# FPV racing quadcopter, 220 mm class

## Who needs it and why
- Flying schools and race clubs run fleets of these craft, lend them to pilots and pay for every crash.
- They need a ready-to-fly first-person-view racing quadcopter that is quick to mend and takes common spares.
- Volume: 1,000 a year. A mid-priced product: cost matters, but not more than repairability.

## Flight
- 220 mm from motor to motor across the diagonal; at most 330 mm wide facing forward, propellers included, for training gates.
- At most 600 g ready to fly, plus a 75 g recording camera on top.
- Burst thrust at least 5 times the weight with that camera aboard.
- 100 km/h in level flight.
- At least 4 minutes of hover per pack, camera aboard.
- Pilot's camera set by hand anywhere from level to 45° up.
- Instructors tell craft apart in the air by coloured lights.
- Dry days, −10 to 35 °C, landing on grass.

## Repair
- A propeller comes off in the field with one hand tool.
- A broken arm is changed at the bench within 30 minutes, with the main electronics left in place.

## Must fit
- Battery: four-cell lithium polymer, 14.8 V, 1800 mAh, 35 × 75 × 40 mm, XT60 plug.
- Propellers: 5 mm bore, hubs 6.5 to 8 mm high.
- Motors: M3 mount, hole pairs 16 and 19 mm apart.
- Circuit boards: 30.5 × 30.5 mm, M3.
- Pilot's camera: 19 mm wide, M2 thread each side.
- Radio: 2.4 GHz control; 5.8 GHz video at 25 mW.

## Maker
- A model-aircraft maker that winds its own small motors and assembles by hand.
- It cannot cut carbon-fibre or glass-fibre laminate.

# The design

## What the rotors must lift
At the mass limit the craft weighs 0.675 kg with the recording camera. Five times that is 33 N, or 8.3 N per rotor. I design every part in the thrust path for 11 N per rotor.

## Rotors at the corners, as large as the frame allows
A plus layout with 220 mm between opposite motors and 140 mm propellers would be 360 mm wide, over the limit, with a rotor in front of the camera. An X puts the motors on a 156 mm square and makes the craft 296 mm wide.

A 152 mm propeller would leave 4 mm between neighbouring tips and about 1.5 mm to the top plate's ears. A 127 mm one has 18% less disc area. At 140 mm the gaps are 16 mm and about 7.5 mm.

## A frame that breaks in cheap pieces
A frame cut from one sheet has few screws, but one bent arm scraps all of it and every board must come off. I use four separate arms, clamped between a lower and a main plate, both 2 mm thick. Each arm has a closed hole for its post screw and an open fork for its board-stack screw. With the first screw out and the second slack, the arm slides outward and the boards stay. One arm shape serves all corners, turned over at two of them.

The arm is 4 mm thick and 8 mm wide, growing to 10 mm at the post. The post hole is the weakest section: 11 N × 80.6 mm = 887 N mm, over (10 − 3.2) × 4² / 6 = 18.1 mm³, gives 49 MPa if the plates give no help. Aluminium 7075-T6 yields near 500 MPa, so an arm bends for good at about 110 N. The motor rises 11 × 80.6³ / (3 × 71,700 × 42.7) = 0.6 mm. Phenolic laminate is several times less stiff and would let it rise several millimetres.

The top plate carries little and lies under the video aerial, so there phenolic suits: it doesn't conduct. Four 5 mm posts hold it 25 mm above the main plate.

## Where the battery goes
On the top plate the pack would take the recording camera's place and crowd the aerial. Under the frame it leaves both free. A 4 mm rubber pad keeps it clear of the 1.65 mm screw heads, and a 16 mm strap holds it. The price is that the craft lands on its pack, where a stone would press straight on a cell. So a 1.5 mm skid plate of 7075 shields the pack from below. It is glued to the inside of the strap, which runs in its notches, so it can't be left off when the pack is changed. A stone under its middle, with the pack bearing on its whole length, bends it for good at about 500 × (28 × 1.5² / 6) × 8 / 75 = 560 N, 85 times the craft's weight. Drop tests must still confirm its thickness. Its 10 g come out of the 70 g left below the limit.

## Thrust without gears
A motor wound for 2300 rpm/V turns at 34,000 rpm unloaded on 14.8 V and gives 60 / (2π × 2300) = 4.15 mN m per ampere: 0.083 N m at 20 A and about 0.12 N m at 30 A. With a 117 mm pitch I estimate 7 N standing at 20 A and 10.5 N at 30 A. The required 8.3 N therefore needs about 24 A, which is a burst and not a lasting load.

The pitch gives 0.117 m × 25,000 / 60 = 49 m/s of blade advance in fast flight, against the 28 m/s asked for.

The propeller pulls on its screw, the screw on the shaft, and the shaft's lower retainer on the lower bearing, which bears on a shoulder in the motor base. A wave spring preloads both 684 bearings: 6.6 N/mm × 0.7 mm = 4.6 N.

## Holding a propeller with one screw
One M3 cap screw and a cone washer clamp the hub on the bell. At 0.5 N m above its locking patch's running torque it pulls about 0.5 / (0.2 × 0.003) = 830 N. With friction of 0.15 at a mean radius of 4.2 mm, the seat holds 0.52 N m against a peak of 0.12. Frost shrinks the nylon hub, which also creeps under the clamp. Both use up some of that margin; what they leave has to be worked out before release. The shaft stands 5.5 mm above the seat, so hubs of 6.5 to 8 mm are all clamped.

## Current and heat in the middle
Separate speed controllers on the arms would be cheaper to replace one by one, but they would lie where crashes hit, on arms 8 mm wide. I put all four channels on one central board. Each is limited to 30 A, so the total is 120 A; the pack gives 1.8 Ah × 75 = 135 A. After 3 s the flight controller brings the total down to 60 A, the plug's lasting rating.

The flight controller sits above in silicone bushes. An arm and its motor ring at roughly 90 Hz, and hover, at about 6,700 rpm, is 112 Hz, so the rotors are balanced. The bushes are too stiff to keep out either: under so light a board they resonate at several hundred hertz and only dull faster buzz. The flight controller's filters for the rotor speeds and the arms' ringing have to be worked out.

Three phase leads run along each arm to a small terminal board, where the motor's own leads are soldered. A motor or arm change never touches the central board's joints. Each arm has four addressable diodes. Two sit on a strip over the leads, held by tape; the arm hides these from straight below, so the other two sit on a short strip stuck to its underside. Three thin wires round the arm's side join the strips, which unplug together at the flight controller.

## A camera that stays where it is set
Two 1.5 mm cheeks stand 20 mm apart and squeeze the 19 mm camera through 0.5 mm nylon washers. Slack the two M2 screws, tilt, and tighten. The lens meets the top plate at 52° up and a cross post at 25° down.

## Making a thousand a year
- Arms, plates and cheeks are routed from sheet, so flat outlines cost no tooling. The cheeks' tabs have round reliefs at their roots, because a cutter leaves no sharp inside corner.
- Posts, motor bases, bells, shafts and washers are turned. Bases and bells are then milled for their openings.
- Stator laminations are stamped: 68 a craft repay a die. Coils are wound by hand.
- Propellers are moulded in glass-filled nylon; a mould trial must show that it fills their 0.5 mm trailing edge. Each hand needs a mould.
- Boards are etched, cut and populated by a board maker. Bearings, magnets, camera, video transmitter, aerials, battery and screws are bought.

## Building and mending
Arms go on the lower plate, then the main plate with its pressed-in nuts, the stack screws and the posts. Terminal boards and finished motors follow, then the speed controller, lights, flight controller, camera nose and top plate. Battery, skid plate and propellers come last.

To change an arm: take off the battery and propeller, cut the tape, unplug the lights, peel off their lower strip, unsolder three leads, undo the post screw, slacken the stack screw and slide the arm out. The motor and its terminal board, which is only taped on, move over together with four screws.

## Check against the brief
- **220 mm diagonal:** met, 156 × √2 = 220.6 mm.
- **330 mm width:** met, 296 mm.
- **600 g:** open. My budget was 485 g; the metal frame, the skid plate and the lower lights bring the sum to about 540 g, without the leads and the fuse. To be weighed with both.
- **75 g camera:** met; the top plate has two slots for its belt, which the operator adds and threads round the video transmitter.
- **Thrust 5 times weight:** about 42 N / 6.6 N = 6.4 by estimate, at the mass limit; to be tested.
- **100 km/h:** to be tested.
- **4 minutes' hover:** about 4.4 by a cautious estimate at the mass limit, from 80% of the pack at 19.7 A (1.66 N a rotor × 20 / 7 × 4, plus 0.7 A for the boards). That counts the motors' own current; at part throttle the pack gives less. To be tested.
- **Camera level to 45° up:** met, 52°; a screwdriver slackens its two screws first.
- **Coloured lights:** to be tested. Each arm has two diodes on top and two beneath. The lower ones lie over 40 mm out from the craft's middle line, so neither the pack, which reaches 17.5 mm, nor the strap's ears, which reach 30 mm, hide them from straight below. Whether two a side are bright enough is to be tested.
- **−10 to 35 °C:** propeller clamping in frost to be tested, and so are hover and burst with a pack at −10 °C, which gives less; packs may have to be warmed first. At 35 °C the speed controller's heat is open, as told below. The boards are open, so dry days only.
- **Landing on grass:** to be tested. The blades turn about 75 mm up, but the craft stands on a 34 mm wide skid plate; if it tips, it needs feet.
- **Propeller with one tool:** met, one hex key, though the torque matters.
- **Arm in 30 minutes:** boards stay in place; time to be tested.
- **Interfaces and radio:** met: 35 × 75 × 40 mm pack with XT60, 4.97 mm propeller seat, M3 motor slots for 16 to 19 mm, 30.5 mm board pattern, 19 mm camera on M2 screws, 2.4 GHz receiver aerial, 5.8 GHz transmitter of 25 mW.
- **Mid price:** not costed; parts and hours must be priced before release.

Weak spots I accept, save the missing fuse, the heat, the lights' wires and the lens: there is no main fuse or switch, only the plug. The red lead must get a fuse that carries 60 A lastingly and 120 A for 3 s, yet opens on a short; this need is missed. One such burst puts 120² × 3 = 43,200 A² s through the fuse. Bolted car fuses for such currents are about 40 mm long, but only some 30 mm of lead runs from the plug to the board. The fuse's type, its place and a new run for the lead have to be worked out. One burnt channel costs the whole speed controller. That board sheds an estimated 12 W at 4 × 20 A and needs the airflow of flight, so no long bench runs. Under it sits a thermistor for each channel, since a single one could miss a lone hot channel. They report along the throttle lines, and the flight controller cuts all four currents back together, at a limit still to be tested. The wires to the lower lights stand 2 mm out from the arm's side, where a crash can cut them. The lens stands 2 to 4 mm ahead of its cheeks, depending on its tilt. Both stay open: the wires need a cover, and the cheeks must reach past the lens.

The model that follows doesn't yet have the fuse. That holds up its release, and so do the skid plate's drop tests and the temperature limit until they are settled: all three guard against fire.

design.py (build123d, millimetres) builds the pieces and their assembly, and ends with product, the parts list, where each made piece names the folder of its shop programs. Its other words: bodies: what moves as one, the first standing still; joins: how the copies of a body hold; joints: a tree, each at 0 in the pose drawn; holds_by: the pair that keeps a setting, or hand, or load; stops: copies that meet at the end of a range; cables: drawn only; order: each copy with the way it comes from, and how far; show: about six seconds of the product at work; in_place: wound, tied or threaded where it sits; yearly: how many are made in a year; spec: the ratings, loads, sizes and flows of such a product; drives: what moves each axis; tools: tool points with their payload; balances: it walks, flies, swims or balances. Part 1 of 2:

FILE: design.py
"""220 mm racing quadcopter: four arms, four 2206 outrunners, a two-board stack and a tilting camera. The nose points to -y."""
import functools
import math
from itertools import accumulate

from build123d import *


# Layout
MOTOR_XY = 78
POST_X, POST_Y = 20, 22
STACK_XY = 15.25  # 30.5 x 30.5 flight stack pattern, M3
M2_CLEAR, M3_CLEAR = 2.2, 3.2
ARM_ANGLE = math.degrees(math.atan2(MOTOR_XY - POST_Y, MOTOR_XY - POST_X))
ARM_REACH = math.hypot(MOTOR_XY - POST_X, MOTOR_XY - POST_Y)
# Corner (side in x, side in y), hand (1 anticlockwise from above), angle of a blade, angle of a spoke
ROTORS = {"front left": (1, -1, 1, 36, -4), "front right": (-1, -1, -1, 26, -18), "rear right": (-1, 1, 1, 111, 34), "rear left": (1, 1, -1, 73, 6)}
CORNERS = [r[:2] for r in ROTORS.values()]

# Battery and strap
BATTERY_W, BATTERY_L, BATTERY_H, BATTERY_REAR = 35, 75, 40, 35
STRAP_W, STRAP_T, STRAP_EAR, STRAP_EAR_H = 16, 1, 30, 13
PAD_W, PAD_L, PAD_T, PAD_R = 22, 32, 4, 3  # keeps the pack off the screw heads
SKID_W, SKID_WAIST, SKID_T = 34, 28, 1.5  # shields the pack from the ground
XT60_W, XT60_T, XT60_PITCH, XT60_PLUG_L, XT60_SOCKET_L, XT60_NOSE = 15.5, 8, 7.2, 16, 7, 7  # XT60 plug pair
XT60_WALL, PLUG_GRIP = 0.8, 0.04
POWER_WIRE, POWER_BEND = 3.4, 11  # 14 AWG silicone

# Frame
PLATE_T, ARM_T, POST_L, POST_D = 2, 4, 25, 5
POST_THREAD, POST_DRILL = 8, 10
ARM_W, ARM_ROOT_W, ARM_TAPER, ARM_PAD_D, ARM_FLARE = 8, 10, 16, 26, 12
ARM_ROOT_GAP, ARM_ROOT_TIP, ARM_RELIEF = 0.05, 4, 7  # the roots butt together
MOUNT_NEAR, MOUNT_FAR = 8, 9.5  # 16 x 19 motor mount, M3
ARM_VENT_D, ARM_VENT_R = 5, 9  # under the notches of the motor's base
DECK_X, DECK_Y, DECK_EAR, DECK_NOSE = 18, 18, 4.5, -35.5
DECK_WINDOW, DECK_VENT, LOWER_WINDOW, VENT_R = 12, 24, 16, 4
TONGUE_X, TONGUE_Y, TONGUE_FLARE, LEAD_TIE_Y = 7, 35, 1.5, 30  # the battery leads are tied to it
CLINCH_HOLE, CLINCH_D, CLINCH_H, CLINCH_SHANK = 4.2, 6.3, 1.5, 0.9
TOP_X, TOP_NOTCH, TOP_NOSE = 19, 15.5, -41.5
TOP_HOLE, LEAD_HOLE, CENTRE_HOLE_D, CENTRE_HOLE_Y = 3, (16, 10), 4, 7.5
TIE_X, TIE_Y, TIE_SLOT, TIE_W, TIE_T, TIE_BITE = 5, 11.5, 3.5, 2, 0.8, 0.2
SLOT_W, BELT_SLOT_X, BELT_SLOT_Y, BELT_SLOT_L = 1.6, 13, -4.3, 14.5
VENT_Y, VENT_PITCH = -26.8, 6.3
WINDOW_Y, WINDOW_W, WINDOW_L, WINDOW_SLANT, WINDOW_R = -9, 12, 18, 12, 0.8
CHEVRON_Y, CHEVRON_X, CHEVRON_DROP, CHEVRON_W = -30.5, 7.3, 4, 4
CHEEK_T, CHEEK_GAP, TAB_Y, TAB_L, TAB_SLOT_L, TAB_SLOT_W, TAB_RELIEF = 1.5, 20, -28.5, 4.2, 5.4, 1.7, 1.6
CROSS_D, CROSS_THREAD, CROSS_DRILL = 4, 6, 7.5

Z_PAD = STRAP_T + SKID_T + BATTERY_H
Z_LOWER = Z_PAD + PAD_T
Z_ARM = Z_LOWER + PLATE_T
Z_MAIN = Z_ARM + ARM_T
Z_DECK = Z_MAIN + PLATE_T
Z_TOP = Z_DECK + POST_L
Z_ROOF = Z_TOP + PLATE_T
CROSS_POSTS = [(-45.5, Z_DECK + 1), (-40, Z_DECK - 3)]

# Camera: 19 mm micro size, M2 each side
CAMERA_Y, CAMERA_Z = -40, Z_DECK + 13
CAMERA_W, CAMERA_BACK, CAMERA_STEP, CAMERA_FRONT, CAMERA_BLOCK, CAMERA_LUG, CAMERA_THREAD = 19, 6.5, 2.5, 2.7, 15, 4, 4
LENS_D, LENS_L, LENS_HOOD, LENS_RING_D, LENS_GLASS, LENS_FLUTES = 13, 10, 5, 12, 9, 30
SHIM_T = (CHEEK_GAP - CAMERA_W) / 2
TILT_RANGE = [-25, 52]
CAMERA_OUTLET, LOOP_Y, LOOP_DROP = 5, -25, 5.5  # the lead hangs in a loop that gives the whole tilt

# Motor: 2206 outrunner, 12 slots and 14 poles; heights from the arm's top face
BASE_D, BASE_T, BASE_NOTCH_D = 25, 4, 10
SEAT_D, SEAT_Z, TUBE_D, TUBE_Z, TUBE_BORE = 12.6, 7, 10.95, 13.5, 8
BEARING_BORE, BEARING_RING, BEARING_D, BEARING_W = 4, 5.6, 9, 4  # 684
BEARING_SEAT, JOURNAL_D = BEARING_D + 0.02, BEARING_BORE - 0.005  # outer rings are bonded, and the shaft pushes through the inner ones
BEARING_Z = (0.5, TUBE_Z - BEARING_W)
RELIEF_DEPTH, RELIEF_L, RELIEF_RAMP = 0.15, 0.4, 0.4  # an undercut lets each outer ring reach its shoulder
SHAFT_END = BEARING_Z[0]  # the retainer seats on the shaft, so its screw never loads the balls
WAVE_BORE, WAVE_D, WAVE_FREE, WAVE_FITTED = 4.3, 5.5, 1.5, 0.8  # preloads both bearings with 4.6 N, and with 3.3 to 5.9 N over the tolerances
STATOR_D, STATOR_BORE, YOKE_D, SHOE_D, TOOTH_W, SLOT_MOUTH, SLOTS = 22, 11, 14, 20.4, 1.8, 1.5, 12
LAMINATION_T, LAMINATIONS = 0.35, 17
STATOR_H = LAMINATION_T * LAMINATIONS
INSULATION_T, INSULATION_BORE, INSULATION_D = 0.15, 13, 21.6  # epoxy on the slots and both ends of the stack; bore and rim are masked
COIL_IN, COIL_OUT = (7.2, 3.6, 8.6), (9.7, 5, 10)  # radius, width and height at each end of a coil
BELL_D, RIM_BORE, RIM_Z, BOSS_D, PROP_Z, SPOKES, SPOKE_W, SPOKE_TOP, WINDOW_CORNER = 28, 23, 18, 11, 22, 3, 4.5, 21, 1.6
BELL_Z, RECESS_D, RECESS_Z, SPIGOT_D, SPIGOT_Z = 15, 23.6, 16.5, 25.77, 12
RING_BORE, RING_Z = 25.8, 6.5
POLES, MAGNET_BORE, MAGNET_W, MAGNET_Z, MAGNET_L = 14, 22.4, 4.4, 6.5, 7
NOTCH_W, NOTCH_Z = MAGNET_W + 0.1, MAGNET_Z + MAGNET_L  # a notch in the spigot places each magnet
PUTTY_R, PUTTY_W, PUTTY_L, PUTTY_T = 10, 2, 3, 0.8  # its size and place differ from rotor to rotor
PROP_BORE, SHAFT_PRESS, SHAFT_PILOT, SHAFT_TOP = 5, 5.025, 4.97, 27.5  # 5 mm propeller seat, for hubs 6.5 to 8 high
COLLAR_D, COLLAR_Z = 7, TUBE_Z + WAVE_FITTED
SHAFT_M3, SHAFT_M2 = (7.5, 9.5), (5, 6.5)  # depth of thread and of drill
RETAINER_D, RETAINER_T = 5.4, 1
EDGE = 0.3

# Propeller: three blades, 140 mm, 117 mm pitch. At 25,000 rpm and 11 N the root bears about 43 MPa and the hub 36, of the damp material's 110.
BLADES, HUB_D, HUB_H, HUB_DRAFT, HUB_BLEND, ROOT_BLEND = 3, 13.5, 8, 1, 0.5, 1.2
HUB_POCKET_R, HUB_POCKET_W, HUB_POCKET_ARC, HUB_POCKET_DEPTH = 4.55, 1.5, 36, 6  # between the blades, so that each stands on a solid rib
CAMBER, TRAILING_EDGE, SHANK_R = 0.04, 0.5, 11
TRAILING_LAND = 0.6  # along the hub's axis; the blade stays 0.5 thick up to the round of its trailing edge
THICKNESS_LAW = (2.969, -1.26, -3.516, 2.843, -1.036)  # NACA four-digit aerofoil
# Radius, leading edge (y, z), trailing edge (y, z), thickness. The sections' centres lie level with the root's, so that the blade's own pull doesn't bend it
BLADE = [(3.5, 3.6, 5.4, -3.4, 2.8, 3.4), (7, 5.6, 6.0, -4.5, 1.9, 3.1), (11, 7.4, 6.8, -6.2, 1.0, 2.6), (17, 9.0, 7.7, -8.4, 0.4, 2.0),
         (25, 9.9, 8.3, -9.0, 0.3, 1.7), (35, 10.0, 8.7, -8.5, 0.4, 1.5), (45, 9.4, 8.1, -7.2, 1.2, 1.3), (54, 8.2, 7.3, -5.3, 2.6, 1.1),
         (61, 6.6, 6.7, -3.5, 3.6, 1.0), (65, 5.3, 6.3, -2.6, 4.0, 0.9), (67.5, 4.0, 6.0, -2.6, 4.2, 0.9), (69.2, 1.8, 5.5, -3.1, 4.2, 0.9), (69.8, -1.0, 4.8, -3.5, 4.1, 0.9)]
BLADE_SECTIONS, AEROFOIL_POINTS = 30, 13
CONE_D, CONE_TOP_D, CONE_H, CONE_LAND, CONE_PILOT, CONE_PILOT_D = 11, 6, 3, 0.8, 0.6, 4.9

# Board stack
BOARD_T, SPACER_D, SPACER_LOW, SPACER_HIGH = 1.6, 6, 3, 6
DAMPER_D, DAMPER_FREE, DAMPER_FITTED, DAMPER_SPIGOT = 6.5, 1.55, 1.3, 0.7
SLEEVE_D, SLEEVE_BORE, SLEEVE_EDGE, SLEEVE_L = 4, 3.1, 0.1, BOARD_T + 2 * DAMPER_FITTED  # the nut stops on it, with the rubber squeezed by a sixth
ESC_W, ESC_L, ESC_R, ESC_SHOULDER_Y, ESC_TAIL_W, ESC_TAIL_Y = 41, 40, 4, 15.5, 25, 28
PHASE_PAD_X, PHASE_PITCH, PHASE_HOLE = 18.5, 3.9, 1.7
PHASE_PAD_Y = [(k + 0.5) * PHASE_PITCH for k in range(3)]
POWER_PAD_X, POWER_PAD_Y, POWER_HOLE, CAP_PAD_Y, CAP_PITCH, CAP_HOLE = 8.5, 24, 3.3, 19, 5, 0.8
SENSOR_X, SENSOR_Y, SENSOR_W, SENSOR_L, SENSOR_H = 14, 6, 1.25, 2, 0.8  # a thermistor for each channel, under the board
FC_W, FC_HOLE = 38, 5
FC_R = FC_W / 2 - STACK_XY
RADIO_SOCKET = (-1.5, 15.5)
SH_PITCH, SH_DEPTH, SH_H, SH_WALL, SH_PLUG_OUT, SH_INSET = 1, 4.3, 2.9, 0.5, 1.6, 0.7  # JST SH, 1 mm pitch
TOP_SOCKET_X, UNDER_SOCKET_X, TRANSMITTER_SOCKET_X = 7.5, 8.2, 7
Z_ESC = Z_DECK + CLINCH_H + SPACER_LOW
Z_FC = Z_ESC + BOARD_T + SPACER_HIGH + DAMPER_FITTED
CAP_D, CAP_L, CAP_Y, CAP_LEAD = 10, 16, 22, 0.6
Z_CAP = Z_ESC + BOARD_T + CAP_D / 2
VTX_W, VTX_L, VTX_H, VTX_SHIELD, VTX_TAPE_T = 24, 24, 3.5, 1.5, 1
Z_VTX = Z_TOP - VTX_TAPE_T - VTX_H

# Video aerial: its stiff foot is bonded in a side hole and tied down 15 mm from there; the whip rises aft and ends about 20 mm above the blades
WHIP_D, WHIP_CORE, WHIP_L, WHIP_SLEEVE, WHIP_SLEEVE_D, WHIP_TIP = 1.8, 1, 27, (11, 21), 3.2, 5
WHIP_CORNER, WHIP_LEG, WHIP_LEAN, WHIP_RISE, WHIP_BENDS = (-0.2, 8.6), 6, 21, 38, (1.5, 2, 4)
FERRULE_D, FERRULE_DROP = TOP_HOLE - 0.1, 1
COAX, VIDEO_LEAD, VIDEO_LEAD_X = 1.1, 1.2, 0.7
# Receiver aerial: a quarter wave that hangs under the rear right arm
RADIO_ARM, RADIO_D, RADIO_FOOT, RADIO_DROP, RADIO_BEND = 2, 1.6, 12, 33, 3

# On each arm; distances from the motor's axis
PHASE_WIRE, THIN_WIRE, SIGNAL_WIRE = 1.7, 0.8, 0.7  # 20, 28 and 30 AWG
SMALL_BOARD_T = 1
LIGHT_AT, LIGHT_L, LIGHT_W, LIGHTS, LIGHT_PITCH, LIGHT_PAD_X, LAMP_PITCH = 43, 35, 7.5, 4, 5.8, -16, 1.4
LOWER_LIGHT_AT, LOWER_LIGHT_L, DIODE_W, DIODE_H = 40.5, 18, 5, 1.6  # two of the four diodes shine down
LINK_AT, LINK_PAD, LINK_OUT = 34, 2.5, 6  # the wires that join the two light boards round the arm's side
TERMINAL_AT, TERMINAL_L, TERMINAL_W, TERMINAL_PITCH, TERMINAL_PAD_X = 17, 8, 10.5, 3.3, 1.8
SOLDER_L, SOLDER_W, SOLDER_H = 6.4, 2.6, 2.1
WRAP_AT, WRAP_W, WRAP_T = (27.3, 59), 7, 0.3

UP = (Align.CENTER, Align.CENTER, Align.MIN)
DOWN = (Align.CENTER, Align.CENTER, Align.MAX)


def rounded(points):
    """A flat outline through (x, y, corner radius)."""
    with BuildSketch(mode=Mode.PRIVATE) as outline:
        with BuildLine():
            Polyline([p[:2] for p in points], close=True)
        make_face()
        for x, y, radius in points:
            if radius:
                fillet(outline.vertices().sort_by_distance((x, y, 0))[0], radius)
    face = outline.face()
    return face if face.normal_at().Z > 0 else -face


def both_sides(half):
    """The points of an outline's right half, and their mirror images."""
    return half + [(-x, y, r) for x, y, r in reversed(half) if x]


def section(points):
    """The half section (radius, height) of a round piece."""
    return Plane.XZ * rounded([(r, z, 0) for r, z in points])


def square_of(x, y):
    return [(sx * x, sy * y) for sx, sy in CORNERS]


# ---------------------------------------------------------------- frame

def make_arm():
    """Lies in the +x +y corner; it is turned over for the two corners beside it."""
    along = Location((MOTOR_XY, MOTOR_XY), ARM_ANGLE)
    waist, end = ARM_TAPER - ARM_REACH, -2 * MOTOR_XY
    with BuildPart() as arm:
        with BuildSketch() as plan:
            side = [(0, ARM_W / 2), (waist, ARM_W / 2), (-ARM_REACH, ARM_ROOT_W / 2), (end, ARM_ROOT_W / 2)]
            with Locations(along):
                add(rounded([(x, y, 0) for x, y in side] + [(x, -y, 0) for x, y in reversed(side)]))
                Circle(ARM_PAD_D / 2)
            fillet(plan.vertices().filter_by(lambda v: abs(math.dist((v.X, v.Y), (MOTOR_XY, MOTOR_XY)) - ARM_PAD_D / 2) < 0.01 and v.X + v.Y < 2 * MOTOR_XY), ARM_FLARE)
            far, gap = 2 * MOTOR_XY, ARM_ROOT_GAP
            add(rounded([(gap, ARM_ROOT_TIP, 0), (ARM_ROOT_TIP, gap, 0), (far, gap, 0), (far, far, 0), (gap, far, 0)]), mode=Mode.INTERSECT)
            with Locations((POST_X, POST_Y)):
                Circle(M3_CLEAR / 2, mode=Mode.SUBTRACT)
            with Locations(Location((STACK_XY, STACK_XY), ARM_ANGLE) * Pos(-STACK_XY, 0)):  # forked, so that an arm slides out and the boards stay
                SlotCenterToCenter(2 * STACK_XY, M3_CLEAR, mode=Mode.SUBTRACT)
            with Locations(along):
                Circle(ARM_RELIEF / 2, mode=Mode.SUBTRACT)
                with PolarLocations((MOUNT_NEAR + MOUNT_FAR) / 2, 4, 45):
                    SlotCenterToCenter(MOUNT_FAR - MOUNT_NEAR, M3_CLEAR, mode=Mode.SUBTRACT)
                with PolarLocations(ARM_VENT_R, 3, -90, 270):
                    Circle(ARM_VENT_D / 2, mode=Mode.SUBTRACT)
        extrude(amount=ARM_T)
    return arm.part


def deck_ear(sy):
    """Where a clamp plate runs out along an arm: from the side, round the post, to the end edge."""
    out, half = DECK_EAR * math.sqrt(0.5), ARM_ROOT_W / 2 * math.sqrt(0.5)
    side, end = (POST_X + out + half, POST_Y + out - half), (POST_X + out - half, POST_Y + out + half)
    points = [(DECK_X, side[1] - side[0] + DECK_X, 6), (*side, 3), (*end, 3), (end[0] - end[1] + DECK_Y, DECK_Y, 6)]
    return [(x, sy * y, r) for x, y, r in points]


def make_lower_plate():
    with BuildPart() as plate:
        with BuildSketch():
            add(rounded(both_sides(deck_ear(1)[::-1] + deck_ear(-1))))
            with Locations(*square_of(POST_X, POST_Y), *square_of(STACK_XY, STACK_XY)):
                Circle(M3_CLEAR / 2, mode=Mode.SUBTRACT)
            RectangleRounded(LOWER_WINDOW, DECK_VENT, VENT_R, mode=Mode.SUBTRACT)
        extrude(amount=PLATE_T)
    return plate.part


TAB_SLOTS = [(side * (CHEEK_GAP + CHEEK_T) / 2, TAB_Y) for side in (1, -1)]


def make_main_plate():
    nose = [(15, -26, 1.6), (13, DECK_NOSE, 2)]
    x, y, _ = deck_ear(1)[-1]
    tongue = [(TONGUE_X + TONGUE_FLARE, TONGUE_Y, 1), (TONGUE_X, LEAD_TIE_Y + TIE_W, 1.6), (TONGUE_X, y - x + TONGUE_X, 1.6)]
    with BuildPart() as plate:
        with BuildSketch():
            add(rounded(both_sides(tongue + deck_ear(1)[2::-1] + deck_ear(-1)[:3] + nose)))
            with Locations(*square_of(POST_X, POST_Y)):
                Circle(M3_CLEAR / 2, mode=Mode.SUBTRACT)
            with Locations(*square_of(STACK_XY, STACK_XY)):
                Circle(CLINCH_HOLE / 2, mode=Mode.SUBTRACT)
            with Locations(*TAB_SLOTS):
                SlotOverall(TAB_SLOT_L, TAB_SLOT_W, rotation=90, mode=Mode.SUBTRACT)
            with Locations((0, TAB_Y + 2)):
                RectangleRounded(DECK_WINDOW, DECK_WINDOW - 2, 3, mode=Mode.SUBTRACT)
            RectangleRounded(DECK_VENT, DECK_VENT, VENT_R, mode=Mode.SUBTRACT)
        extrude(amount=PLATE_T)
    return plate.part


def make_top_plate():
    half = [(0, TOP_NOTCH, 3), (POST_X + 4.9, POST_Y + 6, 3.2), (TOP_X, 6, 20), (TOP_X, -16.3, 3), (POST_X + 5.6, -POST_Y - 1.1, 3.3),
            (15.3, -27.2, 4), (12.4, -35.8, 3), (0, TOP_NOSE, 4)]
    lean = WINDOW_L / 2 * math.tan(math.radians(WINDOW_SLANT))
    window = [(sx * WINDOW_W / 2 + sy * lean, WINDOW_Y + sy * WINDOW_L / 2, WINDOW_R) for sx, sy in CORNERS]
    chevron = [(0, CHEVRON_Y - CHEVRON_DROP, 0), (CHEVRON_X, CHEVRON_Y, WINDOW_R), (CHEVRON_X, CHEVRON_Y - CHEVRON_W - 0.5, WINDOW_R), (0, CHEVRON_Y - CHEVRON_DROP - CHEVRON_W + 0.5, WINDOW_R)]
    with BuildPart() as plate:
        with BuildSketch():
            add(rounded(both_sides(half)))
            with Locations(*square_of(POST_X, POST_Y)):
                Circle(M3_CLEAR / 2, mode=Mode.SUBTRACT)
            with Locations(*square_of(STACK_XY, STACK_XY), *[(side * LEAD_HOLE[0], LEAD_HOLE[1]) for side in (1, -1)], *[(k * VENT_PITCH, VENT_Y) for k in (-1, 0, 1)]):
                Circle(TOP_HOLE / 2, mode=Mode.SUBTRACT)
            with Locations((0, CENTRE_HOLE_Y)):
                Circle(CENTRE_HOLE_D / 2, mode=Mode.SUBTRACT)
            with Locations(*TAB_SLOTS):
                SlotOverall(TAB_SLOT_L, TAB_SLOT_W, rotation=90, mode=Mode.SUBTRACT)
            for places, length in (([(TIE_X, TIE_Y), (-TIE_X, TIE_Y)], TIE_SLOT), ([(BELT_SLOT_X, BELT_SLOT_Y), (-BELT_SLOT_X, BELT_SLOT_Y)], BELT_SLOT_L)):
                with Locations(*places):
                    SlotOverall(length, SLOT_W, rotation=90, mode=Mode.SUBTRACT)
            add(rounded(window), mode=Mode.SUBTRACT)
            add(rounded(both_sides(chevron)), mode=Mode.SUBTRACT)
        extrude(amount=PLATE_T)
    return plate.part


def make_cheek():
    """Drawn flat: x is the craft's y, y its height above the main plate."""
    rear, front, top, tab = TAB_Y + 5.5, TAB_Y - 6, POST_L, PLATE_T - 0.1
    outline = [(rear, 0, 0), (rear, 2, 1), (rear - 4.5, 5, 4), (rear - 4.5, top - 5, 4), (rear, top - 2, 1), (rear, top, 0), (front, top, 2), (-44.5, 17, 6),
               (-50.5, 3, 4), (-49, -3, 4), (-41, -7, 4), (DECK_NOSE - 1, -5.5, 2), (DECK_NOSE - 1, 0, 0.8)]
    with BuildPart() as cheek:
        with BuildSketch():
            add(rounded(outline))
            with Locations((TAB_Y, -tab / 2), (TAB_Y, top + tab / 2)):
                Rectangle(TAB_L, tab)
            with Locations(*[(TAB_Y + side * (TAB_L + TAB_RELIEF) / 2, y) for side in (1, -1) for y in (0, top)]):
                Circle(TAB_RELIEF / 2, mode=Mode.SUBTRACT)
            with Locations(*[(y, z - Z_DECK) for y, z in [(CAMERA_Y, CAMERA_Z), *CROSS_POSTS]]):
                Circle(M2_CLEAR / 2, mode=Mode.SUBTRACT)
        extrude(amount=CHEEK_T)
    return cheek.part


def tapped_hole(d, pitch, thread, drill):
    """A blind tapped hole that runs down from z = 0, with the drill's point."""
    core = (d - pitch) / 2
    with BuildPart(mode=Mode.PRIVATE) as hole:
        revolve(section([(0, 0), (d / 2, 0), (d / 2, -thread), (core, -thread), (core, -drill), (0, -drill - core * math.tan(math.radians(31)))]), Axis.Z)
    return hole.part


def pillar(d, length, screw, pitch, thread, drill):
    hole = tapped_hole(screw, pitch, thread, drill)
    with BuildPart() as post:
        Cylinder(d / 2, length, align=UP)
        chamfer(post.edges().filter_by(GeomType.CIRCLE), 0.2)
        with Locations(Location((0, 0, length)), Location((0, 0, 0), (180, 0, 0))):
            add(hole, mode=Mode.SUBTRACT)
    return post.part


def make_post():
    return pillar(POST_D, POST_L, 3, 0.5, POST_THREAD, POST_DRILL)


def make_cross_post():
    return pillar(CROSS_D, CHEEK_GAP, 2, 0.4, CROSS_THREAD, CROSS_DRILL)


def make_battery_pad():
    with BuildPart() as pad:
        with BuildSketch():
            RectangleRounded(PAD_W, PAD_L, PAD_R)
        extrude(amount=PAD_T)
    return pad.part


def make_skid_plate():
    """Lies under the pack; the strap runs in its notches."""
    edge, waist, notch = SKID_W / 2, SKID_WAIST / 2, STRAP_W / 2 + 1
    half = [(edge, BATTERY_REAR, 6), (edge, notch, 1), (waist, notch, 1), (waist, -notch, 1), (edge, -notch, 1), (edge, BATTERY_REAR - BATTERY_L, 6)]
    with BuildPart() as plate:
        with BuildSketch():
            add(rounded(both_sides(half)))
        extrude(amount=SKID_T)
    return plate.part


# ---------------------------------------------------------------- motor
MOUNT_HOLES = [(r * math.cos(math.radians(45 + 90 * k)), r * math.sin(math.radians(45 + 90 * k))) for k, r in enumerate([MOUNT_NEAR, MOUNT_FAR] * 2)]


def seat_relief(shoulder, way):
    """The undercut at the foot of a bearing's seat, which opens up (1) or down (-1) from its shoulder."""
    bore = BEARING_SEAT / 2
    return [(bore, shoulder + way * (RELIEF_L + RELIEF_RAMP)), (bore + RELIEF_DEPTH, shoulder + way * RELIEF_L), (bore + RELIEF_DEPTH, shoulder)]


def make_motor_base():
    bore, low, high = BEARING_SEAT / 2, BEARING_Z[0] + BEARING_W, BEARING_Z[1]
    with BuildPart() as base:
        revolve(section([(bore + EDGE, 0), (BASE_D / 2 - EDGE, 0), (BASE_D / 2, EDGE), (BASE_D / 2, BASE_T - EDGE), (BASE_D / 2 - EDGE, BASE_T), (SEAT_D / 2, BASE_T),
                         (SEAT_D / 2, SEAT_Z), (TUBE_D / 2, SEAT_Z), (TUBE_D / 2, TUBE_Z - EDGE), (TUBE_D / 2 - EDGE, TUBE_Z), (bore + EDGE, TUBE_Z), (bore, TUBE_Z - EDGE),
                         *seat_relief(high, 1), (TUBE_BORE / 2, high), (TUBE_BORE / 2, low), *seat_relief(low, -1)[::-1], (bore, EDGE)]), Axis.Z)
        with BuildSketch():
            with PolarLocations(BASE_D / 2, 4):  # air and leads pass between the four feet
                Circle(BASE_NOTCH_D / 2)
            with Locations(*MOUNT_HOLES):
                Circle(3 / 2)
        extrude(amount=BASE_T, mode=Mode.SUBTRACT)
    return base.part


def stator_plan(coat=0):
    """Yoke, teeth and shoes, grown by a coat."""
    with BuildSketch(mode=Mode.PRIVATE) as plan:
        Circle(STATOR_D / 2)
        Circle(SHOE_D / 2 - coat, mode=Mode.SUBTRACT)
        with PolarLocations(STATOR_D / 2, SLOTS, 180 / SLOTS):
            Rectangle(STATOR_D - SHOE_D + 1, SLOT_MOUTH - 2 * coat, mode=Mode.SUBTRACT)
        with PolarLocations((YOKE_D + SHOE_D) / 4, SLOTS):
            Rectangle((SHOE_D - YOKE_D) / 2 + 0.5, TOOTH_W + 2 * coat)
        Circle(YOKE_D / 2 + coat)
        Circle(STATOR_BORE / 2, mode=Mode.SUBTRACT)
    return plan.sketch


def make_lamination():
    with BuildPart() as lamination:
        extrude(stator_plan(), amount=LAMINATION_T)
    return lamination.part


def make_insulation():
    """z = 0 is the middle of the stack."""
    with BuildPart() as insulation:
        extrude(stator_plan(INSULATION_T), amount=STATOR_H / 2 + INSULATION_T, both=True)
        Cylinder(INSULATION_D / 2, 2 * STATOR_H, mode=Mode.INTERSECT)
        Cylinder(INSULATION_BORE / 2, 2 * STATOR_H, mode=Mode.SUBTRACT)
        extrude(stator_plan(), amount=STATOR_H / 2, both=True, mode=Mode.SUBTRACT)
    return insulation.part


def make_winding():
    """Twelve coils and the ring of their connections; z = 0 is the middle of the stack."""
    with BuildPart() as coil:
        for radius, width, height in (COIL_IN, COIL_OUT):
            with BuildSketch(Plane.YZ.offset(radius)):
                RectangleRounded(width, height, 1.5)
        loft()
        Box(STATOR_D, TOOTH_W + 2 * INSULATION_T + 0.04, STATOR_H + 2 * INSULATION_T + 0.04, mode=Mode.SUBTRACT)
    with BuildPart() as winding:
        with PolarLocations(0, SLOTS):
            add(coil.part)
        with BuildSketch(Plane.XY.offset(-COIL_OUT[2] / 2)):
            Circle(COIL_IN[0] + 1.2)
            Circle(COIL_IN[0] - 0.3, mode=Mode.SUBTRACT)
        extrude(amount=1.4)
    return winding.part


def bell_windows():
    with BuildSketch(mode=Mode.PRIVATE) as windows:
        Circle(RIM_BORE / 2)
        Circle(BOSS_D / 2, mode=Mode.SUBTRACT)
        with PolarLocations(BELL_D / 4, SPOKES):
            Rectangle(BELL_D / 2, SPOKE_W, mode=Mode.SUBTRACT)
        fillet(windows.vertices(), WINDOW_CORNER)
    return windows.sketch


def make_bell():
    rim, bore, spigot, inner = BELL_D / 2, PROP_BORE / 2, SPIGOT_D / 2, RECESS_D / 2
    with BuildPart() as bell:
        revolve(section([(bore + EDGE, RECESS_Z), (inner, RECESS_Z), (inner, SPIGOT_Z), (spigot - EDGE, SPIGOT_Z),
                         (spigot, SPIGOT_Z + EDGE), (spigot, BELL_Z), (rim, BELL_Z), (rim, RIM_Z - 0.6), (rim - 0.6, RIM_Z), (inner, RIM_Z), (BOSS_D / 2, SPOKE_TOP),
                         (BOSS_D / 2, PROP_Z), (bore, PROP_Z), (bore, RECESS_Z + EDGE)]), Axis.Z)
        extrude(bell_windows(), amount=PROP_Z, dir=(0, 0, 1), mode=Mode.SUBTRACT)
        with BuildSketch():
            with PolarLocations(inner, POLES):
                Rectangle(BELL_D - RECESS_D, NOTCH_W)
        extrude(amount=NOTCH_Z, mode=Mode.SUBTRACT)
    return bell.part


def make_flux_ring():
    with BuildPart() as ring:
        Cylinder(BELL_D / 2, BELL_Z - RING_Z, align=UP)
        Hole(RING_BORE / 2)
    return ring.part


def make_magnet():
    with BuildPart() as magnet:
        with BuildSketch():
            Circle(RING_BORE / 2 - 0.02)
            Circle(MAGNET_BORE / 2, mode=Mode.SUBTRACT)
            Rectangle(RING_BORE, MAGNET_W, align=(Align.MIN, Align.CENTER), mode=Mode.INTERSECT)
        extrude(amount=MAGNET_L)
    return magnet.part


def make_shaft():
    end, journal, pilot = SHAFT_END, JOURNAL_D / 2, SHAFT_PILOT / 2
    top_hole, end_hole = tapped_hole(3, 0.5, *SHAFT_M3), tapped_hole(2, 0.4, *SHAFT_M2)
    with BuildPart() as shaft:
        revolve(section([(0, end), (journal - EDGE, end), (journal, end + EDGE), (journal, COLLAR_Z), (COLLAR_D / 2, COLLAR_Z),
                         (COLLAR_D / 2, RECESS_Z), (SHAFT_PRESS / 2, RECESS_Z), (SHAFT_PRESS / 2, PROP_Z - 1), (pilot, PROP_Z - 0.5),
                         (pilot, SHAFT_TOP - EDGE), (pilot - EDGE, SHAFT_TOP), (0, SHAFT_TOP)]), Axis.Z)
        with Locations((0, 0, SHAFT_TOP)):
            add(top_hole, mode=Mode.SUBTRACT)
        with Locations(Location((0, 0, end), (180, 0, 0))):
            add(end_hole, mode=Mode.SUBTRACT)
    return shaft.part


def make_washer(outside, bore, height):
    with BuildPart() as washer:
        Cylinder(outside / 2, height, align=UP)
        Hole(bore / 2)
    return washer.part


def make_retainer():
    return make_washer(RETAINER_D, M2_CLEAR, RETAINER_T)


def make_cone_washer():
    bore, pilot = M3_CLEAR / 2, CONE_PILOT_D / 2
    with BuildPart() as cone:
        revolve(section([(bore, -CONE_PILOT), (pilot - 0.2, -CONE_PILOT), (pilot, 0.2 - CONE_PILOT), (pilot, 0), (CONE_D / 2, 0), (CONE_D / 2, CONE_LAND),
                         (CONE_TOP_D / 2, CONE_H), (bore, CONE_H)]), Axis.Z)
    return cone.part


# ---------------------------------------------------------------- propeller

def blade_stations():
    """Aerofoils at even steps along the leading edge, on smooth curves through the blade's table."""
    along = [0, *accumulate(math.dist(a[:3], b[:3]) for a, b in zip(BLADE, BLADE[1:]))]
    lead, trail = (Edge.make_spline([pick(row) for row in BLADE], parameters=along).geom_adaptor() for pick in (lambda row: row[:3], lambda row: row[3:]))
    steps = [along[-1] * k / (BLADE_SECTIONS - 1) for k in range(BLADE_SECTIONS)]
    return [(*lead.Value(s).Coord(), *trail.Value(s).Coord()) for s in steps]


def blade_side(station, side):
    """The upper (1) or lower (-1) line of an aerofoil, from the leading to the trailing edge."""
    radius, lead_y, lead_z, trail_y, trail_z, thickness = station
    chord, points = math.hypot(lead_y - trail_y, lead_z - trail_z), []
    edge = TRAILING_EDGE + (thickness - TRAILING_EDGE) * math.exp(-(radius / SHANK_R) ** 2)  # the shank is rounded behind, and runs out into the aerofoil
    for step in range(AEROFOIL_POINTS):
        run = (1 - math.cos(math.pi * step / (AEROFOIL_POINTS - 1))) / 2
        aerofoil = sum(factor * run ** power for factor, power in zip(THICKNESS_LAW, (0.5, 1, 2, 3, 4)))
        depth = (thickness - edge) * aerofoil + edge * (4 * run * (1 - run)) ** 0.2
        if 0.6 < run < 1:  # the aerofoil runs out into the land
            depth = (depth ** 6 + TRAILING_LAND ** 6) ** (1 / 6)
        lift = 4 * CAMBER * chord * run * (1 - run) + side * depth / 2
        points.append((radius, lead_y + (trail_y - lead_y) * run, lead_z + (trail_z - lead_z) * run + lift))
    return Edge.make_spline(points, parameters=list(range(AEROFOIL_POINTS)))


def hub_outside(draft=HUB_DRAFT):
    with BuildPart(mode=Mode.PRIVATE) as hub:
        Cone(HUB_D / 2, HUB_D / 2 - HUB_H * math.tan(math.radians(draft)), HUB_H, align=UP)
        fillet(hub.edges().filter_by(GeomType.CIRCLE).sort_by(Axis.Z)[-1], 0.4)
    return hub.part


def hub_pockets():
    """Three pockets, midway between the blades, that keep the hub's walls even."""
    floor, lean = HUB_H - HUB_POCKET_DEPTH, HUB_POCKET_DEPTH * math.tan(math.radians(HUB_DRAFT))
    with BuildPart(mode=Mode.PRIVATE) as pocket:
        for height, width in ((floor, HUB_POCKET_W - 2 * lean), (HUB_H, HUB_POCKET_W)):
            with BuildSketch(Plane.XY.offset(height)):
                with BuildLine(mode=Mode.PRIVATE) as arc:
                    CenterArc((0, 0), HUB_POCKET_R, -HUB_POCKET_ARC / 2, HUB_POCKET_ARC)
                SlotArc(arc.edge(), width)
        loft()
        fillet(pocket.edges().group_by(Axis.Z)[0], HUB_BLEND)
    with BuildPart(mode=Mode.PRIVATE) as pockets:
        with PolarLocations(0, BLADES, 180 / BLADES):
            add(pocket.part)
    return pockets.part


def root_edges(propeller):
    """Where the blades meet the hub."""
    return propeller.edges().filter_by(GeomType.BSPLINE).filter_by(lambda e: abs(math.hypot(e.center().X, e.center().Y) - HUB_D / 2) < 0.3)


@functools.cache
def make_propeller_ccw():
    blade = Solid.make_loft([Wire([blade_side(station, 1), blade_side(station, -1)]) for station in blade_stations()])
    hub, pockets = hub_outside(), hub_pockets()
    with BuildPart() as propeller:
        add(hub)
        with PolarLocations(0, BLADES):
            add(blade)
        fillet(root_edges(propeller), ROOT_BLEND)
        add(pockets, mode=Mode.SUBTRACT)
        Hole(PROP_BORE / 2)
    return propeller.part


def make_propeller_cw():
    other_hand = make_propeller_ccw()
    with BuildPart() as propeller:
        mirror(other_hand, Plane.XZ)
    return propeller.part


# ---------------------------------------------------------------- boards, bare

def make_speed_controller():
    half = [(ESC_TAIL_W / 2, ESC_TAIL_Y, 1), (ESC_W / 2, ESC_SHOULDER_Y, ESC_R), (ESC_W / 2, -ESC_L / 2, ESC_R)]
    with BuildPart() as board:
        with BuildSketch():
            add(rounded(both_sides(half)))
            with Locations(*square_of(STACK_XY, STACK_XY)):
                Circle(M3_CLEAR / 2, mode=Mode.SUBTRACT)
            with Locations((CAP_PITCH / 2, CAP_PAD_Y), (-CAP_PITCH / 2, CAP_PAD_Y)):
                Circle(CAP_HOLE / 2, mode=Mode.SUBTRACT)
            with Locations((POWER_PAD_X, POWER_PAD_Y), (-POWER_PAD_X, POWER_PAD_Y)):
                Circle(POWER_HOLE / 2, mode=Mode.SUBTRACT)
            with Locations(*[place for y in PHASE_PAD_Y for place in square_of(PHASE_PAD_X, y)]):
                Circle(PHASE_HOLE / 2, mode=Mode.SUBTRACT)
        extrude(amount=BOARD_T)
    return board.part


def make_flight_controller():
    with BuildPart() as board:
        with BuildSketch():
            RectangleRounded(FC_W, FC_W, FC_R)
            with Locations(*square_of(STACK_XY, STACK_XY)):
                Circle(FC_HOLE / 2, mode=Mode.SUBTRACT)
        extrude(amount=BOARD_T)
    return board.part


def make_high_spacer():
    """Its foot clamps the speed controller; the flight controller floats in rubber on its sleeve."""
    with BuildPart() as spacer:
        Cylinder(SPACER_D / 2, SPACER_HIGH, align=UP)
        Cylinder(SLEEVE_D / 2, SPACER_HIGH + SLEEVE_L, align=UP)
        chamfer(spacer.edges().sort_by(Axis.Z)[-1], SLEEVE_EDGE)
        Hole(SLEEVE_BORE / 2)
    return spacer.part


def make_slab(width, length, height, corner):
    with BuildPart() as slab:
        with BuildSketch():
            RectangleRounded(width, length, corner)
        extrude(amount=height)
    return slab.part


def make_light_board():
    return make_slab(LIGHT_L, LIGHT_W, SMALL_BOARD_T, 0.5)


def make_lower_light_board():
    return make_slab(LOWER_LIGHT_L, LIGHT_W, SMALL_BOARD_T, 0.5)


def make_terminal_board():
    return make_slab(TERMINAL_L, TERMINAL_W, SMALL_BOARD_T, 0.5)


# ---------------------------------------------------------------- bought parts

def make_screw(d, length, head):
    """ISO 7380 button, ISO 4762 cap or ISO 7045 pan head."""
    rim, land, crown, height, key = {("button", 3): (5.7, 0.25, 2.6, 1.65, 2), ("cap", 3): (5.5, 2.7, 5, 3, 2.5), ("cap", 2): (3.8, 1.8, 3.5, 2, 1.5), ("pan", 2): (4, 0.7, 2.4, 1.6, 0)}[head, d]
    with BuildPart() as screw:
        with BuildSketch(Plane.XZ):
            with BuildLine():
                Polyline((crown / 2, height), (0, height), (0, -length), (0.38 * d, -length), (d / 2, 0.12 * d - length), (d / 2, 0), (rim / 2, 0), (rim / 2, land))
                RadiusArc((rim / 2, land), (crown / 2, height), -0.6 * rim)
            make_face()
        revolve(axis=Axis.Z)
        with BuildSketch(Plane.XY.offset(height)):
            if key:
                RegularPolygon(key / 2, 6, major_radius=False)
            else:
                Rectangle(2.1, 0.5)
                Rectangle(0.5, 2.1)
        extrude(amount=-0.6 * height, mode=Mode.SUBTRACT)
    return screw.part


def make_press_nut():
    with BuildPart() as nut:
        Cylinder(CLINCH_D / 2, CLINCH_H, align=UP)
        Cylinder(CLINCH_HOLE / 2, CLINCH_SHANK, align=DOWN)
        Hole(3 / 2)
    return nut.part


def make_lock_nut():
    """M3, with flange and nylon insert."""
    with BuildPart() as nut:
        Cylinder(7 / 2, 0.6, align=UP)
        with BuildSketch():
            RegularPolygon(5.5 / 2, 6, major_radius=False)
        extrude(amount=3)
        Cylinder(5.2 / 2, 4.5, align=UP)
        fillet(nut.edges().sort_by(Axis.Z)[-1], 0.6)
        Hole(3 / 2)
    return nut.part


def make_damping_ring():
    """Half a grommet, drawn unsqueezed; z = 0 lies on the board."""
    with BuildPart() as ring:
        Cylinder(DAMPER_D / 2, DAMPER_FREE, align=UP)
        Cylinder(FC_HOLE / 2, DAMPER_SPIGOT, align=DOWN)
        Hole(SLEEVE_D / 2)
    return ring.part


def make_camera():
    """The pivot is the x axis. Its threads are brass inserts"""
    with BuildPart() as camera:
        with BuildSketch(Plane.XZ.offset(-CAMERA_BACK)):
            RectangleRounded(CAMERA_W, CAMERA_W, 2)
        extrude(amount=CAMERA_BACK - CAMERA_STEP)
        with BuildSketch(Plane.XZ.offset(-CAMERA_STEP)):
            RectangleRounded(CAMERA_BLOCK, CAMERA_W, 1.5)
        extrude(amount=CAMERA_STEP + CAMERA_FRONT)
        Cylinder(CAMERA_LUG / 2, CAMERA_W, rotation=(0, 90, 0))
        with Locations(*[((CAMERA_W - CAMERA_THREAD) / 2 * side, 0, 0) for side in (1, -1)]):
            Cylinder(2 / 2, CAMERA_THREAD, rotation=(0, 90, 0), mode=Mode.SUBTRACT)
    return camera.part


def make_lens():
    """Fluted lock ring and hood, along z."""
    neck, hood = LENS_L - LENS_HOOD, LENS_D / 2
    with BuildPart() as lens:
        revolve(section([(0, 0), (LENS_RING_D / 2, 0), (LENS_RING_D / 2, neck), (hood, neck + EDGE), (hood, LENS_L - EDGE), (hood - EDGE, LENS_L),
                         (hood - 1, LENS_L), (LENS_GLASS / 2, LENS_L - 1.5), (0, LENS_L - 1.5)]), Axis.Z)
        with BuildSketch(Plane.XY.offset(neck / 2)):
            with PolarLocations(LENS_RING_D / 2, LENS_FLUTES):
                Rectangle(0.6, 0.5)
        extrude(amount=neck / 2 - 0.2, mode=Mode.SUBTRACT)
    return lens.part


def make_lens_glass():
    with BuildPart() as glass:
        with BuildSketch(Plane.XZ):
            with BuildLine():
                Polyline((0, 1.2), (0, 0), (LENS_GLASS / 2 - 0.1, 0))
                TangentArc((0, 1.2), (LENS_GLASS / 2 - 0.1, 0), tangent=(1, 0))
            make_face()
        revolve(axis=Axis.Z)
    return glass.part


def make_video_transmitter():  # a board over a tin shield
    with BuildPart() as module:
        with BuildSketch():
            RectangleRounded(VTX_W, VTX_L, 1)
        extrude(amount=VTX_H)
        with BuildSketch():
            Rectangle(VTX_W, VTX_L)
            RectangleRounded(VTX_W - 4, VTX_L - 8, 1, mode=Mode.SUBTRACT)
        extrude(amount=VTX_SHIELD, mode=Mode.SUBTRACT)
    return module.part


# Where the whip leaves the top plate, whose upper face is z = 0; its z runs along the whip
WHIP_KNEE = Location((*WHIP_CORNER, WHIP_D / 2), (0, 0, WHIP_LEAN)) * Location((0, WHIP_LEG, 0), (WHIP_RISE - 90, 0, 0))
WHIP_HOLE = (-LEAD_HOLE[0], LEAD_HOLE[1])


def make_whip():
    (start, end), thin, thick, core = WHIP_SLEEVE, WHIP_D / 2, WHIP_SLEEVE_D / 2, WHIP_CORE / 2
    foot, neck = (*WHIP_HOLE, -PLATE_T - FERRULE_DROP), start - 2
    with BuildPart(mode=Mode.PRIVATE) as dipole:
        revolve(section([(0, neck), (thin + 0.3, neck), (thick, start), (thick, end), (thin + 0.2, end + 1), (thin, WHIP_L), (core, WHIP_L), (core, end), (0, end)]), Axis.Z)
    with BuildPart() as whip:
        with BuildLine():
            FilletPolyline(foot, (*WHIP_HOLE, thin), (*WHIP_CORNER, thin), WHIP_KNEE.position, (WHIP_KNEE * Pos(0, 0, start)).position, radius=WHIP_BENDS)
        with BuildSketch(Plane(foot)):
            Circle(thin)
        sweep()
        with Locations(foot):
            Cylinder(FERRULE_D / 2, FERRULE_DROP + PLATE_T - thin, align=UP)
        with Locations(WHIP_KNEE):
            add(dipole.part)
    return whip.part


def make_whip_tip():
    with BuildPart() as tip:
        Cylinder(WHIP_CORE / 2, WHIP_L - WHIP_SLEEVE[1] + WHIP_TIP, align=UP)
    return tip.part


def make_receiver_antenna():
    """Its foot runs along x, from the origin; the rest hangs down."""
    with BuildPart() as antenna:
        with BuildLine():
            FilletPolyline((0, 0, 0), (RADIO_FOOT, 0, 0), (RADIO_FOOT, 0, -RADIO_DROP), radius=RADIO_BEND)
        with BuildSketch(Plane.YZ):
            Circle(RADIO_D / 2)
        sweep()
    return antenna.part


def band(inside, thickness, width):
    """A closed band of that thickness round an outline (x, z, radius), centred on y = 0."""
    hole = rounded(inside)
    with BuildPart(mode=Mode.PRIVATE) as loop:
        with BuildSketch(Plane.XZ):
            add(hole)
            offset(amount=thickness)
            add(hole, mode=Mode.SUBTRACT)
        extrude(amount=width / 2, both=True)
    return loop.part


def tie_round(half):
    """A cable tie round a plate and what lies on it; z = 0 is the plate's underside."""
    loop = band(both_sides(half), TIE_T, TIE_W)
    with BuildPart() as tie:
        add(loop)
        with Locations((2, 0, 0)):
            Box(3.5, 3.5, 3, align=DOWN)
    return tie.part


def make_cable_tie():
    """Pulled tight over the aerial's foot, so that it bites into the sleeve; the video lead lies beside it."""
    leg = TIE_X - TIE_T / 2
    return tie_round([(leg, 0, 0), (leg, PLATE_T + 0.6, 0.5), (2.2, PLATE_T + WHIP_D - TIE_BITE, 1)])


def make_lead_tie():
    return tie_round([(TONGUE_X, 0, 0), (TONGUE_X, PLATE_T + POWER_WIRE, POWER_WIRE / 2)])


def make_tape_wrap(under=()):
    """Round the arm, the leads and the end of the light board; z = 0 is the arm's top face."""
    board = PHASE_WIRE + SMALL_BOARD_T
    half = [*under, (ARM_W / 2, -ARM_T, 0), (ARM_W / 2, 0, 0), (LIGHT_W / 2, board, 0), (LIGHT_W / 2 - 0.5, board, 0), (LAMP_PITCH + 0.7, board + THIN_WIRE + 0.1, 1)]
    return band(both_sides(half), WRAP_T, WRAP_W)


def make_antenna_wrap():
    """It takes in the receiver aerial's foot under the arm"""
    return make_tape_wrap([(RADIO_D / 4, -ARM_T - RADIO_D, 0.5)])


def make_solder_pool():
    with BuildPart() as pool:
        with BuildSketch():
            RectangleRounded(SOLDER_L, SOLDER_W, 1.25)
        extrude(amount=SOLDER_H)
        fillet(pool.edges().group_by(Axis.Z)[-1], 1.2)
    return pool.part


def make_strap():
    """Tight round the frame and the pack. Its buckle and folded tail are the two loops at the sides"""
    turn = band(both_sides([(BATTERY_W / 2, STRAP_T, 3), (BATTERY_W / 2, Z_PAD, 0), (DECK_X, Z_LOWER, 0), (DECK_X, Z_DECK, 0)]), STRAP_T, STRAP_W)
    ears = [band([(side * x, z, r) for x, z, r in [(DECK_X + STRAP_T, Z_DECK, 0), (STRAP_EAR - STRAP_T, Z_DECK, 5), (STRAP_EAR - STRAP_T, Z_DECK - STRAP_EAR_H + 3, 4), (DECK_X + STRAP_T, Z_DECK - STRAP_EAR_H, 0)]], STRAP_T, STRAP_W)
            for side in (1, -1)]
    with BuildPart() as strap:
        add(turn)
        add(ears)
    return strap.part


def make_battery():
    with BuildPart() as battery:
        Box(BATTERY_W, BATTERY_L, BATTERY_H, align=UP)
        fillet(battery.edges(), 3)
    return battery.part


def xt60_outline(inset):
    """Keyed by two bevelled corners."""
    x, y, bevel = XT60_W / 2 - inset, XT60_T / 2 - inset, 2.5 - inset / 2
    return rounded([(-x, -y, 0.4), (x - bevel, -y, 0), (x, bevel - y, 0), (x, y - bevel, 0), (x - bevel, y, 0), (-x, y, 0.4)])


def make_power_plug():
    with BuildPart() as plug:
        extrude(xt60_outline(0), amount=XT60_PLUG_L)
        extrude(xt60_outline(XT60_WALL), amount=XT60_NOSE, mode=Mode.SUBTRACT)
    return plug.part


def make_power_socket():
    with BuildPart() as socket:
        extrude(xt60_outline(0), amount=-XT60_SOCKET_L)
        extrude(xt60_outline(XT60_WALL - PLUG_GRIP / 2), amount=XT60_NOSE)
    return socket.part


def make_capacitor():
    """The can's axis is y; its two leads bend down through the speed controller."""
    reach, drop = CAP_Y - CAP_PAD_Y, CAP_D / 2 + BOARD_T + 0.5
    with BuildPart() as capacitor:
        with Locations(Location((0, 0, 0), (-90, 0, 0))):
            Cylinder(CAP_D / 2, CAP_L, align=UP)
        fillet(capacitor.edges().filter_by(GeomType.CIRCLE), 0.8)
        for x in (CAP_PITCH / 2, -CAP_PITCH / 2):
            with BuildLine():
                FilletPolyline((x, 0, 0), (x, -reach, 0), (x, -reach, -drop), radius=1.2)
            with BuildSketch(Plane.XZ):
                with Locations((x, 0)):
                    Circle(CAP_LEAD / 2)
            sweep()
    return capacitor.part


def make_socket(ways):
    """JST SH side entry; its mouth at y = 0 looks to -y."""
    with BuildPart() as socket:
        Box(ways * SH_PITCH + 2, SH_DEPTH, SH_H, align=(Align.CENTER, Align.MIN, Align.MIN))
        with Locations((0, 0, SH_WALL)):
            Box(ways * SH_PITCH + 1, SH_DEPTH - 1, SH_H - 2 * SH_WALL, align=(Align.CENTER, Align.MIN, Align.MIN), mode=Mode.SUBTRACT)
    return socket.part


def make_plug(ways):
    with BuildPart() as plug:
        with Locations((0, 0, SH_H / 2)):
            Box(ways * SH_PITCH + 1 + PLUG_GRIP, SH_DEPTH - 1, SH_H - 2 * SH_WALL + PLUG_GRIP, align=(Align.CENTER, Align.MIN, Align.CENTER))
            Box(ways * SH_PITCH + 2, SH_PLUG_OUT, SH_H - 0.4, align=(Align.CENTER, Align.MAX, Align.CENTER))
    return plug.part


# ---------------------------------------------------------------- places
FLIP = Rot(180, 0, 0)
ARM_TIPS = [Location((sx * MOTOR_XY, sy * MOTOR_XY, Z_MAIN), (0, 0, sy * (ARM_ANGLE if sx > 0 else 180 - ARM_ANGLE))) for sx, sy in CORNERS]

ARMS = [Location((0, 0, Z_ARM if sx == sy else Z_MAIN)) * Rot(0, 0, 90 - 90 * sx) * (Location() if sx == sy else FLIP) for sx, sy in CORNERS]
BELLS = [Location((sx * MOTOR_XY, sy * MOTOR_XY, Z_MAIN), (0, 0, spoke)) for sx, sy, _, _, spoke in ROTORS.values()]
HUBS = [(hand, Location((sx * MOTOR_XY, sy * MOTOR_XY, Z_MAIN + PROP_Z), (0, 0, blade))) for sx, sy, hand, blade, _ in ROTORS.values()]
CAMERA = Location((0, CAMERA_Y, CAMERA_Z))
LENS = CAMERA * Location((0, -CAMERA_FRONT, 0), (90, 0, 0))
RADIO = ARM_TIPS[RADIO_ARM] * Pos(-WRAP_AT[1] - WRAP_W / 2 - 1, 0, -ARM_T - RADIO_D / 2)
WRAPS = [(rotor, at) for rotor in range(4) for at in WRAP_AT if (rotor, at) != (RADIO_ARM, WRAP_AT[1])]
Z_POWER = Z_DECK + POWER_WIRE / 2
PLUG_Y, PLUG_Z = BATTERY_REAR + POWER_BEND + 0.5, Z_POWER - POWER_BEND - 0.5 - XT60_PLUG_L
HARNESS_ENDS = [Location((0, SH_INSET - ESC_L / 2, Z_ESC + BOARD_T)), Location((0, SH_INSET - FC_W / 2, Z_FC), (0, 180, 0))]
VIDEO_END = Location((0, SH_INSET - FC_W / 2, Z_FC + BOARD_T))  # four ways for the camera and five for the transmitter, so that their leads can't be swapped
TRANSMITTER_END = Location((TRANSMITTER_SOCKET_X, FC_W / 2 - SH_INSET, Z_FC + BOARD_T), (0, 0, 180))
LIGHT_ENDS = [Location((sx * TOP_SOCKET_X, SH_INSET - FC_W / 2, Z_FC + BOARD_T)) if sy < 0 else Location((sx * UNDER_SOCKET_X, FC_W / 2 - SH_INSET, Z_FC)) * FLIP for sx, sy in CORNERS]


def outward(side, x, y, z):
    """On a cheek's axis: z points out to that side."""
    return Location((side * x, y, z), (0, side * 90, 0))


def round_arm(rotor, at):
    return ARM_TIPS[rotor] * Location((-at, 0, 0), (0, 0, 90))


def on_stack(z):
    return [Location((x, y, z)) for x, y in square_of(STACK_XY, STACK_XY)]


if __name__ == "__main__":
    arm, cheek, post, cross_post = make_arm(), make_cheek(), make_post(), make_cross_post()
    base, lamination, winding, bell, ring, magnet = make_motor_base(), make_lamination(), make_winding(), make_bell(), make_flux_ring(), make_magnet()
    shaft, retainer, cone, ccw, cw = make_shaft(), make_retainer(), make_cone_washer(), make_propeller_ccw(), make_propeller_cw()
    outer_ring, inner_ring = make_washer(BEARING_D, BEARING_RING + 0.1, BEARING_W), make_washer(BEARING_RING, BEARING_BORE, BEARING_W)
    insulation, wave_spring, putty = make_insulation(), make_washer(WAVE_D, WAVE_BORE, WAVE_FITTED), make_slab(PUTTY_W, PUTTY_L, PUTTY_T, 0.9)
    stack_screw, post_screw, short_screw = make_screw(3, 30, "button"), make_screw(3, 14, "button"), make_screw(3, 8, "button")
    prop_screw, shaft_screw, pivot_screw, cross_screw = make_screw(3, 10, "cap"), make_screw(2, 5, "cap"), make_screw(2, 5, "pan"), make_screw(2, 6, "pan")
    press_nut, lock_nut, damper, shim = make_press_nut(), make_lock_nut(), make_damping_ring(), make_washer(5, M2_CLEAR, SHIM_T)
    low_spacer, high_spacer = make_washer(SPACER_D, M3_CLEAR, SPACER_LOW), make_high_spacer()
    light_board, terminal_board, pool, wrap = make_light_board(), make_terminal_board(), make_solder_pool(), make_tape_wrap()
    lower_light_board, diode, sensor = make_lower_light_board(), make_slab(DIODE_W, DIODE_W, DIODE_H, 0.2), make_slab(SENSOR_W, SENSOR_L, SENSOR_H, 0.1)
    socket_8, plug_8, socket_3, plug_3 = make_socket(8), make_plug(8), make_socket(3), make_plug(3)
    assembly = Compound(children=[
        Pos(0, 0, Z_LOWER) * make_lower_plate(),  # Lower plate-1
        *[place * arm for place in ARMS],  # Arm
        Pos(0, 0, Z_MAIN) * make_main_plate(),  # Main plate-1
        *[place * press_nut for place in on_stack(Z_DECK)],  # Press nut
        *[place * FLIP * stack_screw for place in on_stack(Z_LOWER)],  # Stack screw
        *[Pos(x, y, Z_DECK) * post for x, y in square_of(POST_X, POST_Y)],  # Post
        *[Pos(x, y, Z_LOWER) * FLIP * post_screw for x, y in square_of(POST_X, POST_Y)],  # Arm screw
        Pos(0, 0, Z_TOP) * make_top_plate(),  # Top plate-1
        *[Pos(x, y, Z_ROOF) * short_screw for x, y in square_of(POST_X, POST_Y)],  # Top screw
        *[Location(Plane.YZ.offset(x - CHEEK_T / 2)) * Pos(0, Z_DECK) * cheek for x, _ in TAB_SLOTS],  # Cheek
        *[outward(1, -CHEEK_GAP / 2, y, z) * cross_post for y, z in CROSS_POSTS],  # Cross post
        *[outward(side, CHEEK_GAP / 2 + CHEEK_T, y, z) * cross_screw for side in (1, -1) for y, z in CROSS_POSTS],  # Cheek screw
        CAMERA * make_camera(),  # Camera-1
        LENS * make_lens(),  # Lens-1
        LENS * Pos(0, 0, LENS_L - 1.5) * make_lens_glass(),  # Lens glass-1
        *[outward(side, CAMERA_W / 2, CAMERA_Y, CAMERA_Z) * shim for side in (1, -1)],  # Friction washer
        *[outward(side, CHEEK_GAP / 2 + CHEEK_T, CAMERA_Y, CAMERA_Z) * pivot_screw for side in (1, -1)],  # Pivot screw
        *[tip * base for tip in ARM_TIPS],  # Motor base
        *[tip * Pos(x, y, -ARM_T) * FLIP * short_screw for tip in ARM_TIPS for x, y in MOUNT_HOLES],  # Motor screw
        *[tip * Pos(0, 0, SEAT_Z + k * LAMINATION_T) * lamination for tip in ARM_TIPS for k in range(LAMINATIONS)],  # Stator lamination
        *[tip * Pos(0, 0, SEAT_Z + STATOR_H / 2) * insulation for tip in ARM_TIPS],  # Stator insulation
        *[tip * Pos(0, 0, SEAT_Z + STATOR_H / 2) * winding for tip in ARM_TIPS],  # Stator winding
        *[tip * Pos(0, 0, z) * outer_ring for tip in ARM_TIPS for z in BEARING_Z],  # Bearing outer ring
        *[tip * Pos(0, 0, z) * inner_ring for tip in ARM_TIPS for z in BEARING_Z],  # Bearing inner ring
        *[place * Pos(0, 0, TUBE_Z) * wave_spring for place in BELLS],  # Wave spring
        *[place * shaft for place in BELLS],  # Shaft
        *[place * bell for place in BELLS],  # Rotor bell
        *[place * Pos(0, 0, RING_Z) * ring for place in BELLS],  # Flux ring
        *[place * Location((0, 0, MAGNET_Z), (0, 0, k * 360 / POLES)) * magnet for place in BELLS for k in range(POLES)],  # Magnet
        *[place * Pos(PUTTY_R, 0, RECESS_Z - PUTTY_T) * putty for place in BELLS],  # Balancing putty
        *[place * Pos(0, 0, SHAFT_END - RETAINER_T) * retainer for place in BELLS],  # Shaft retainer
        *[place * Pos(0, 0, SHAFT_END - RETAINER_T) * FLIP * shaft_screw for place in BELLS],  # Shaft screw
        *[place * ccw for hand, place in HUBS if hand > 0],  # Propeller CCW
        *[place * cw for hand, place in HUBS if hand < 0],  # Propeller CW
        *[place * Pos(0, 0, HUB_H) * cone for _, place in HUBS],  # Cone washer
        *[place * Pos(0, 0, HUB_H + CONE_H) * prop_screw for _, place in HUBS],  # Propeller screw
        *[tip * Pos(-TERMINAL_AT, 0, 0) * terminal_board for tip in ARM_TIPS],  # Terminal board
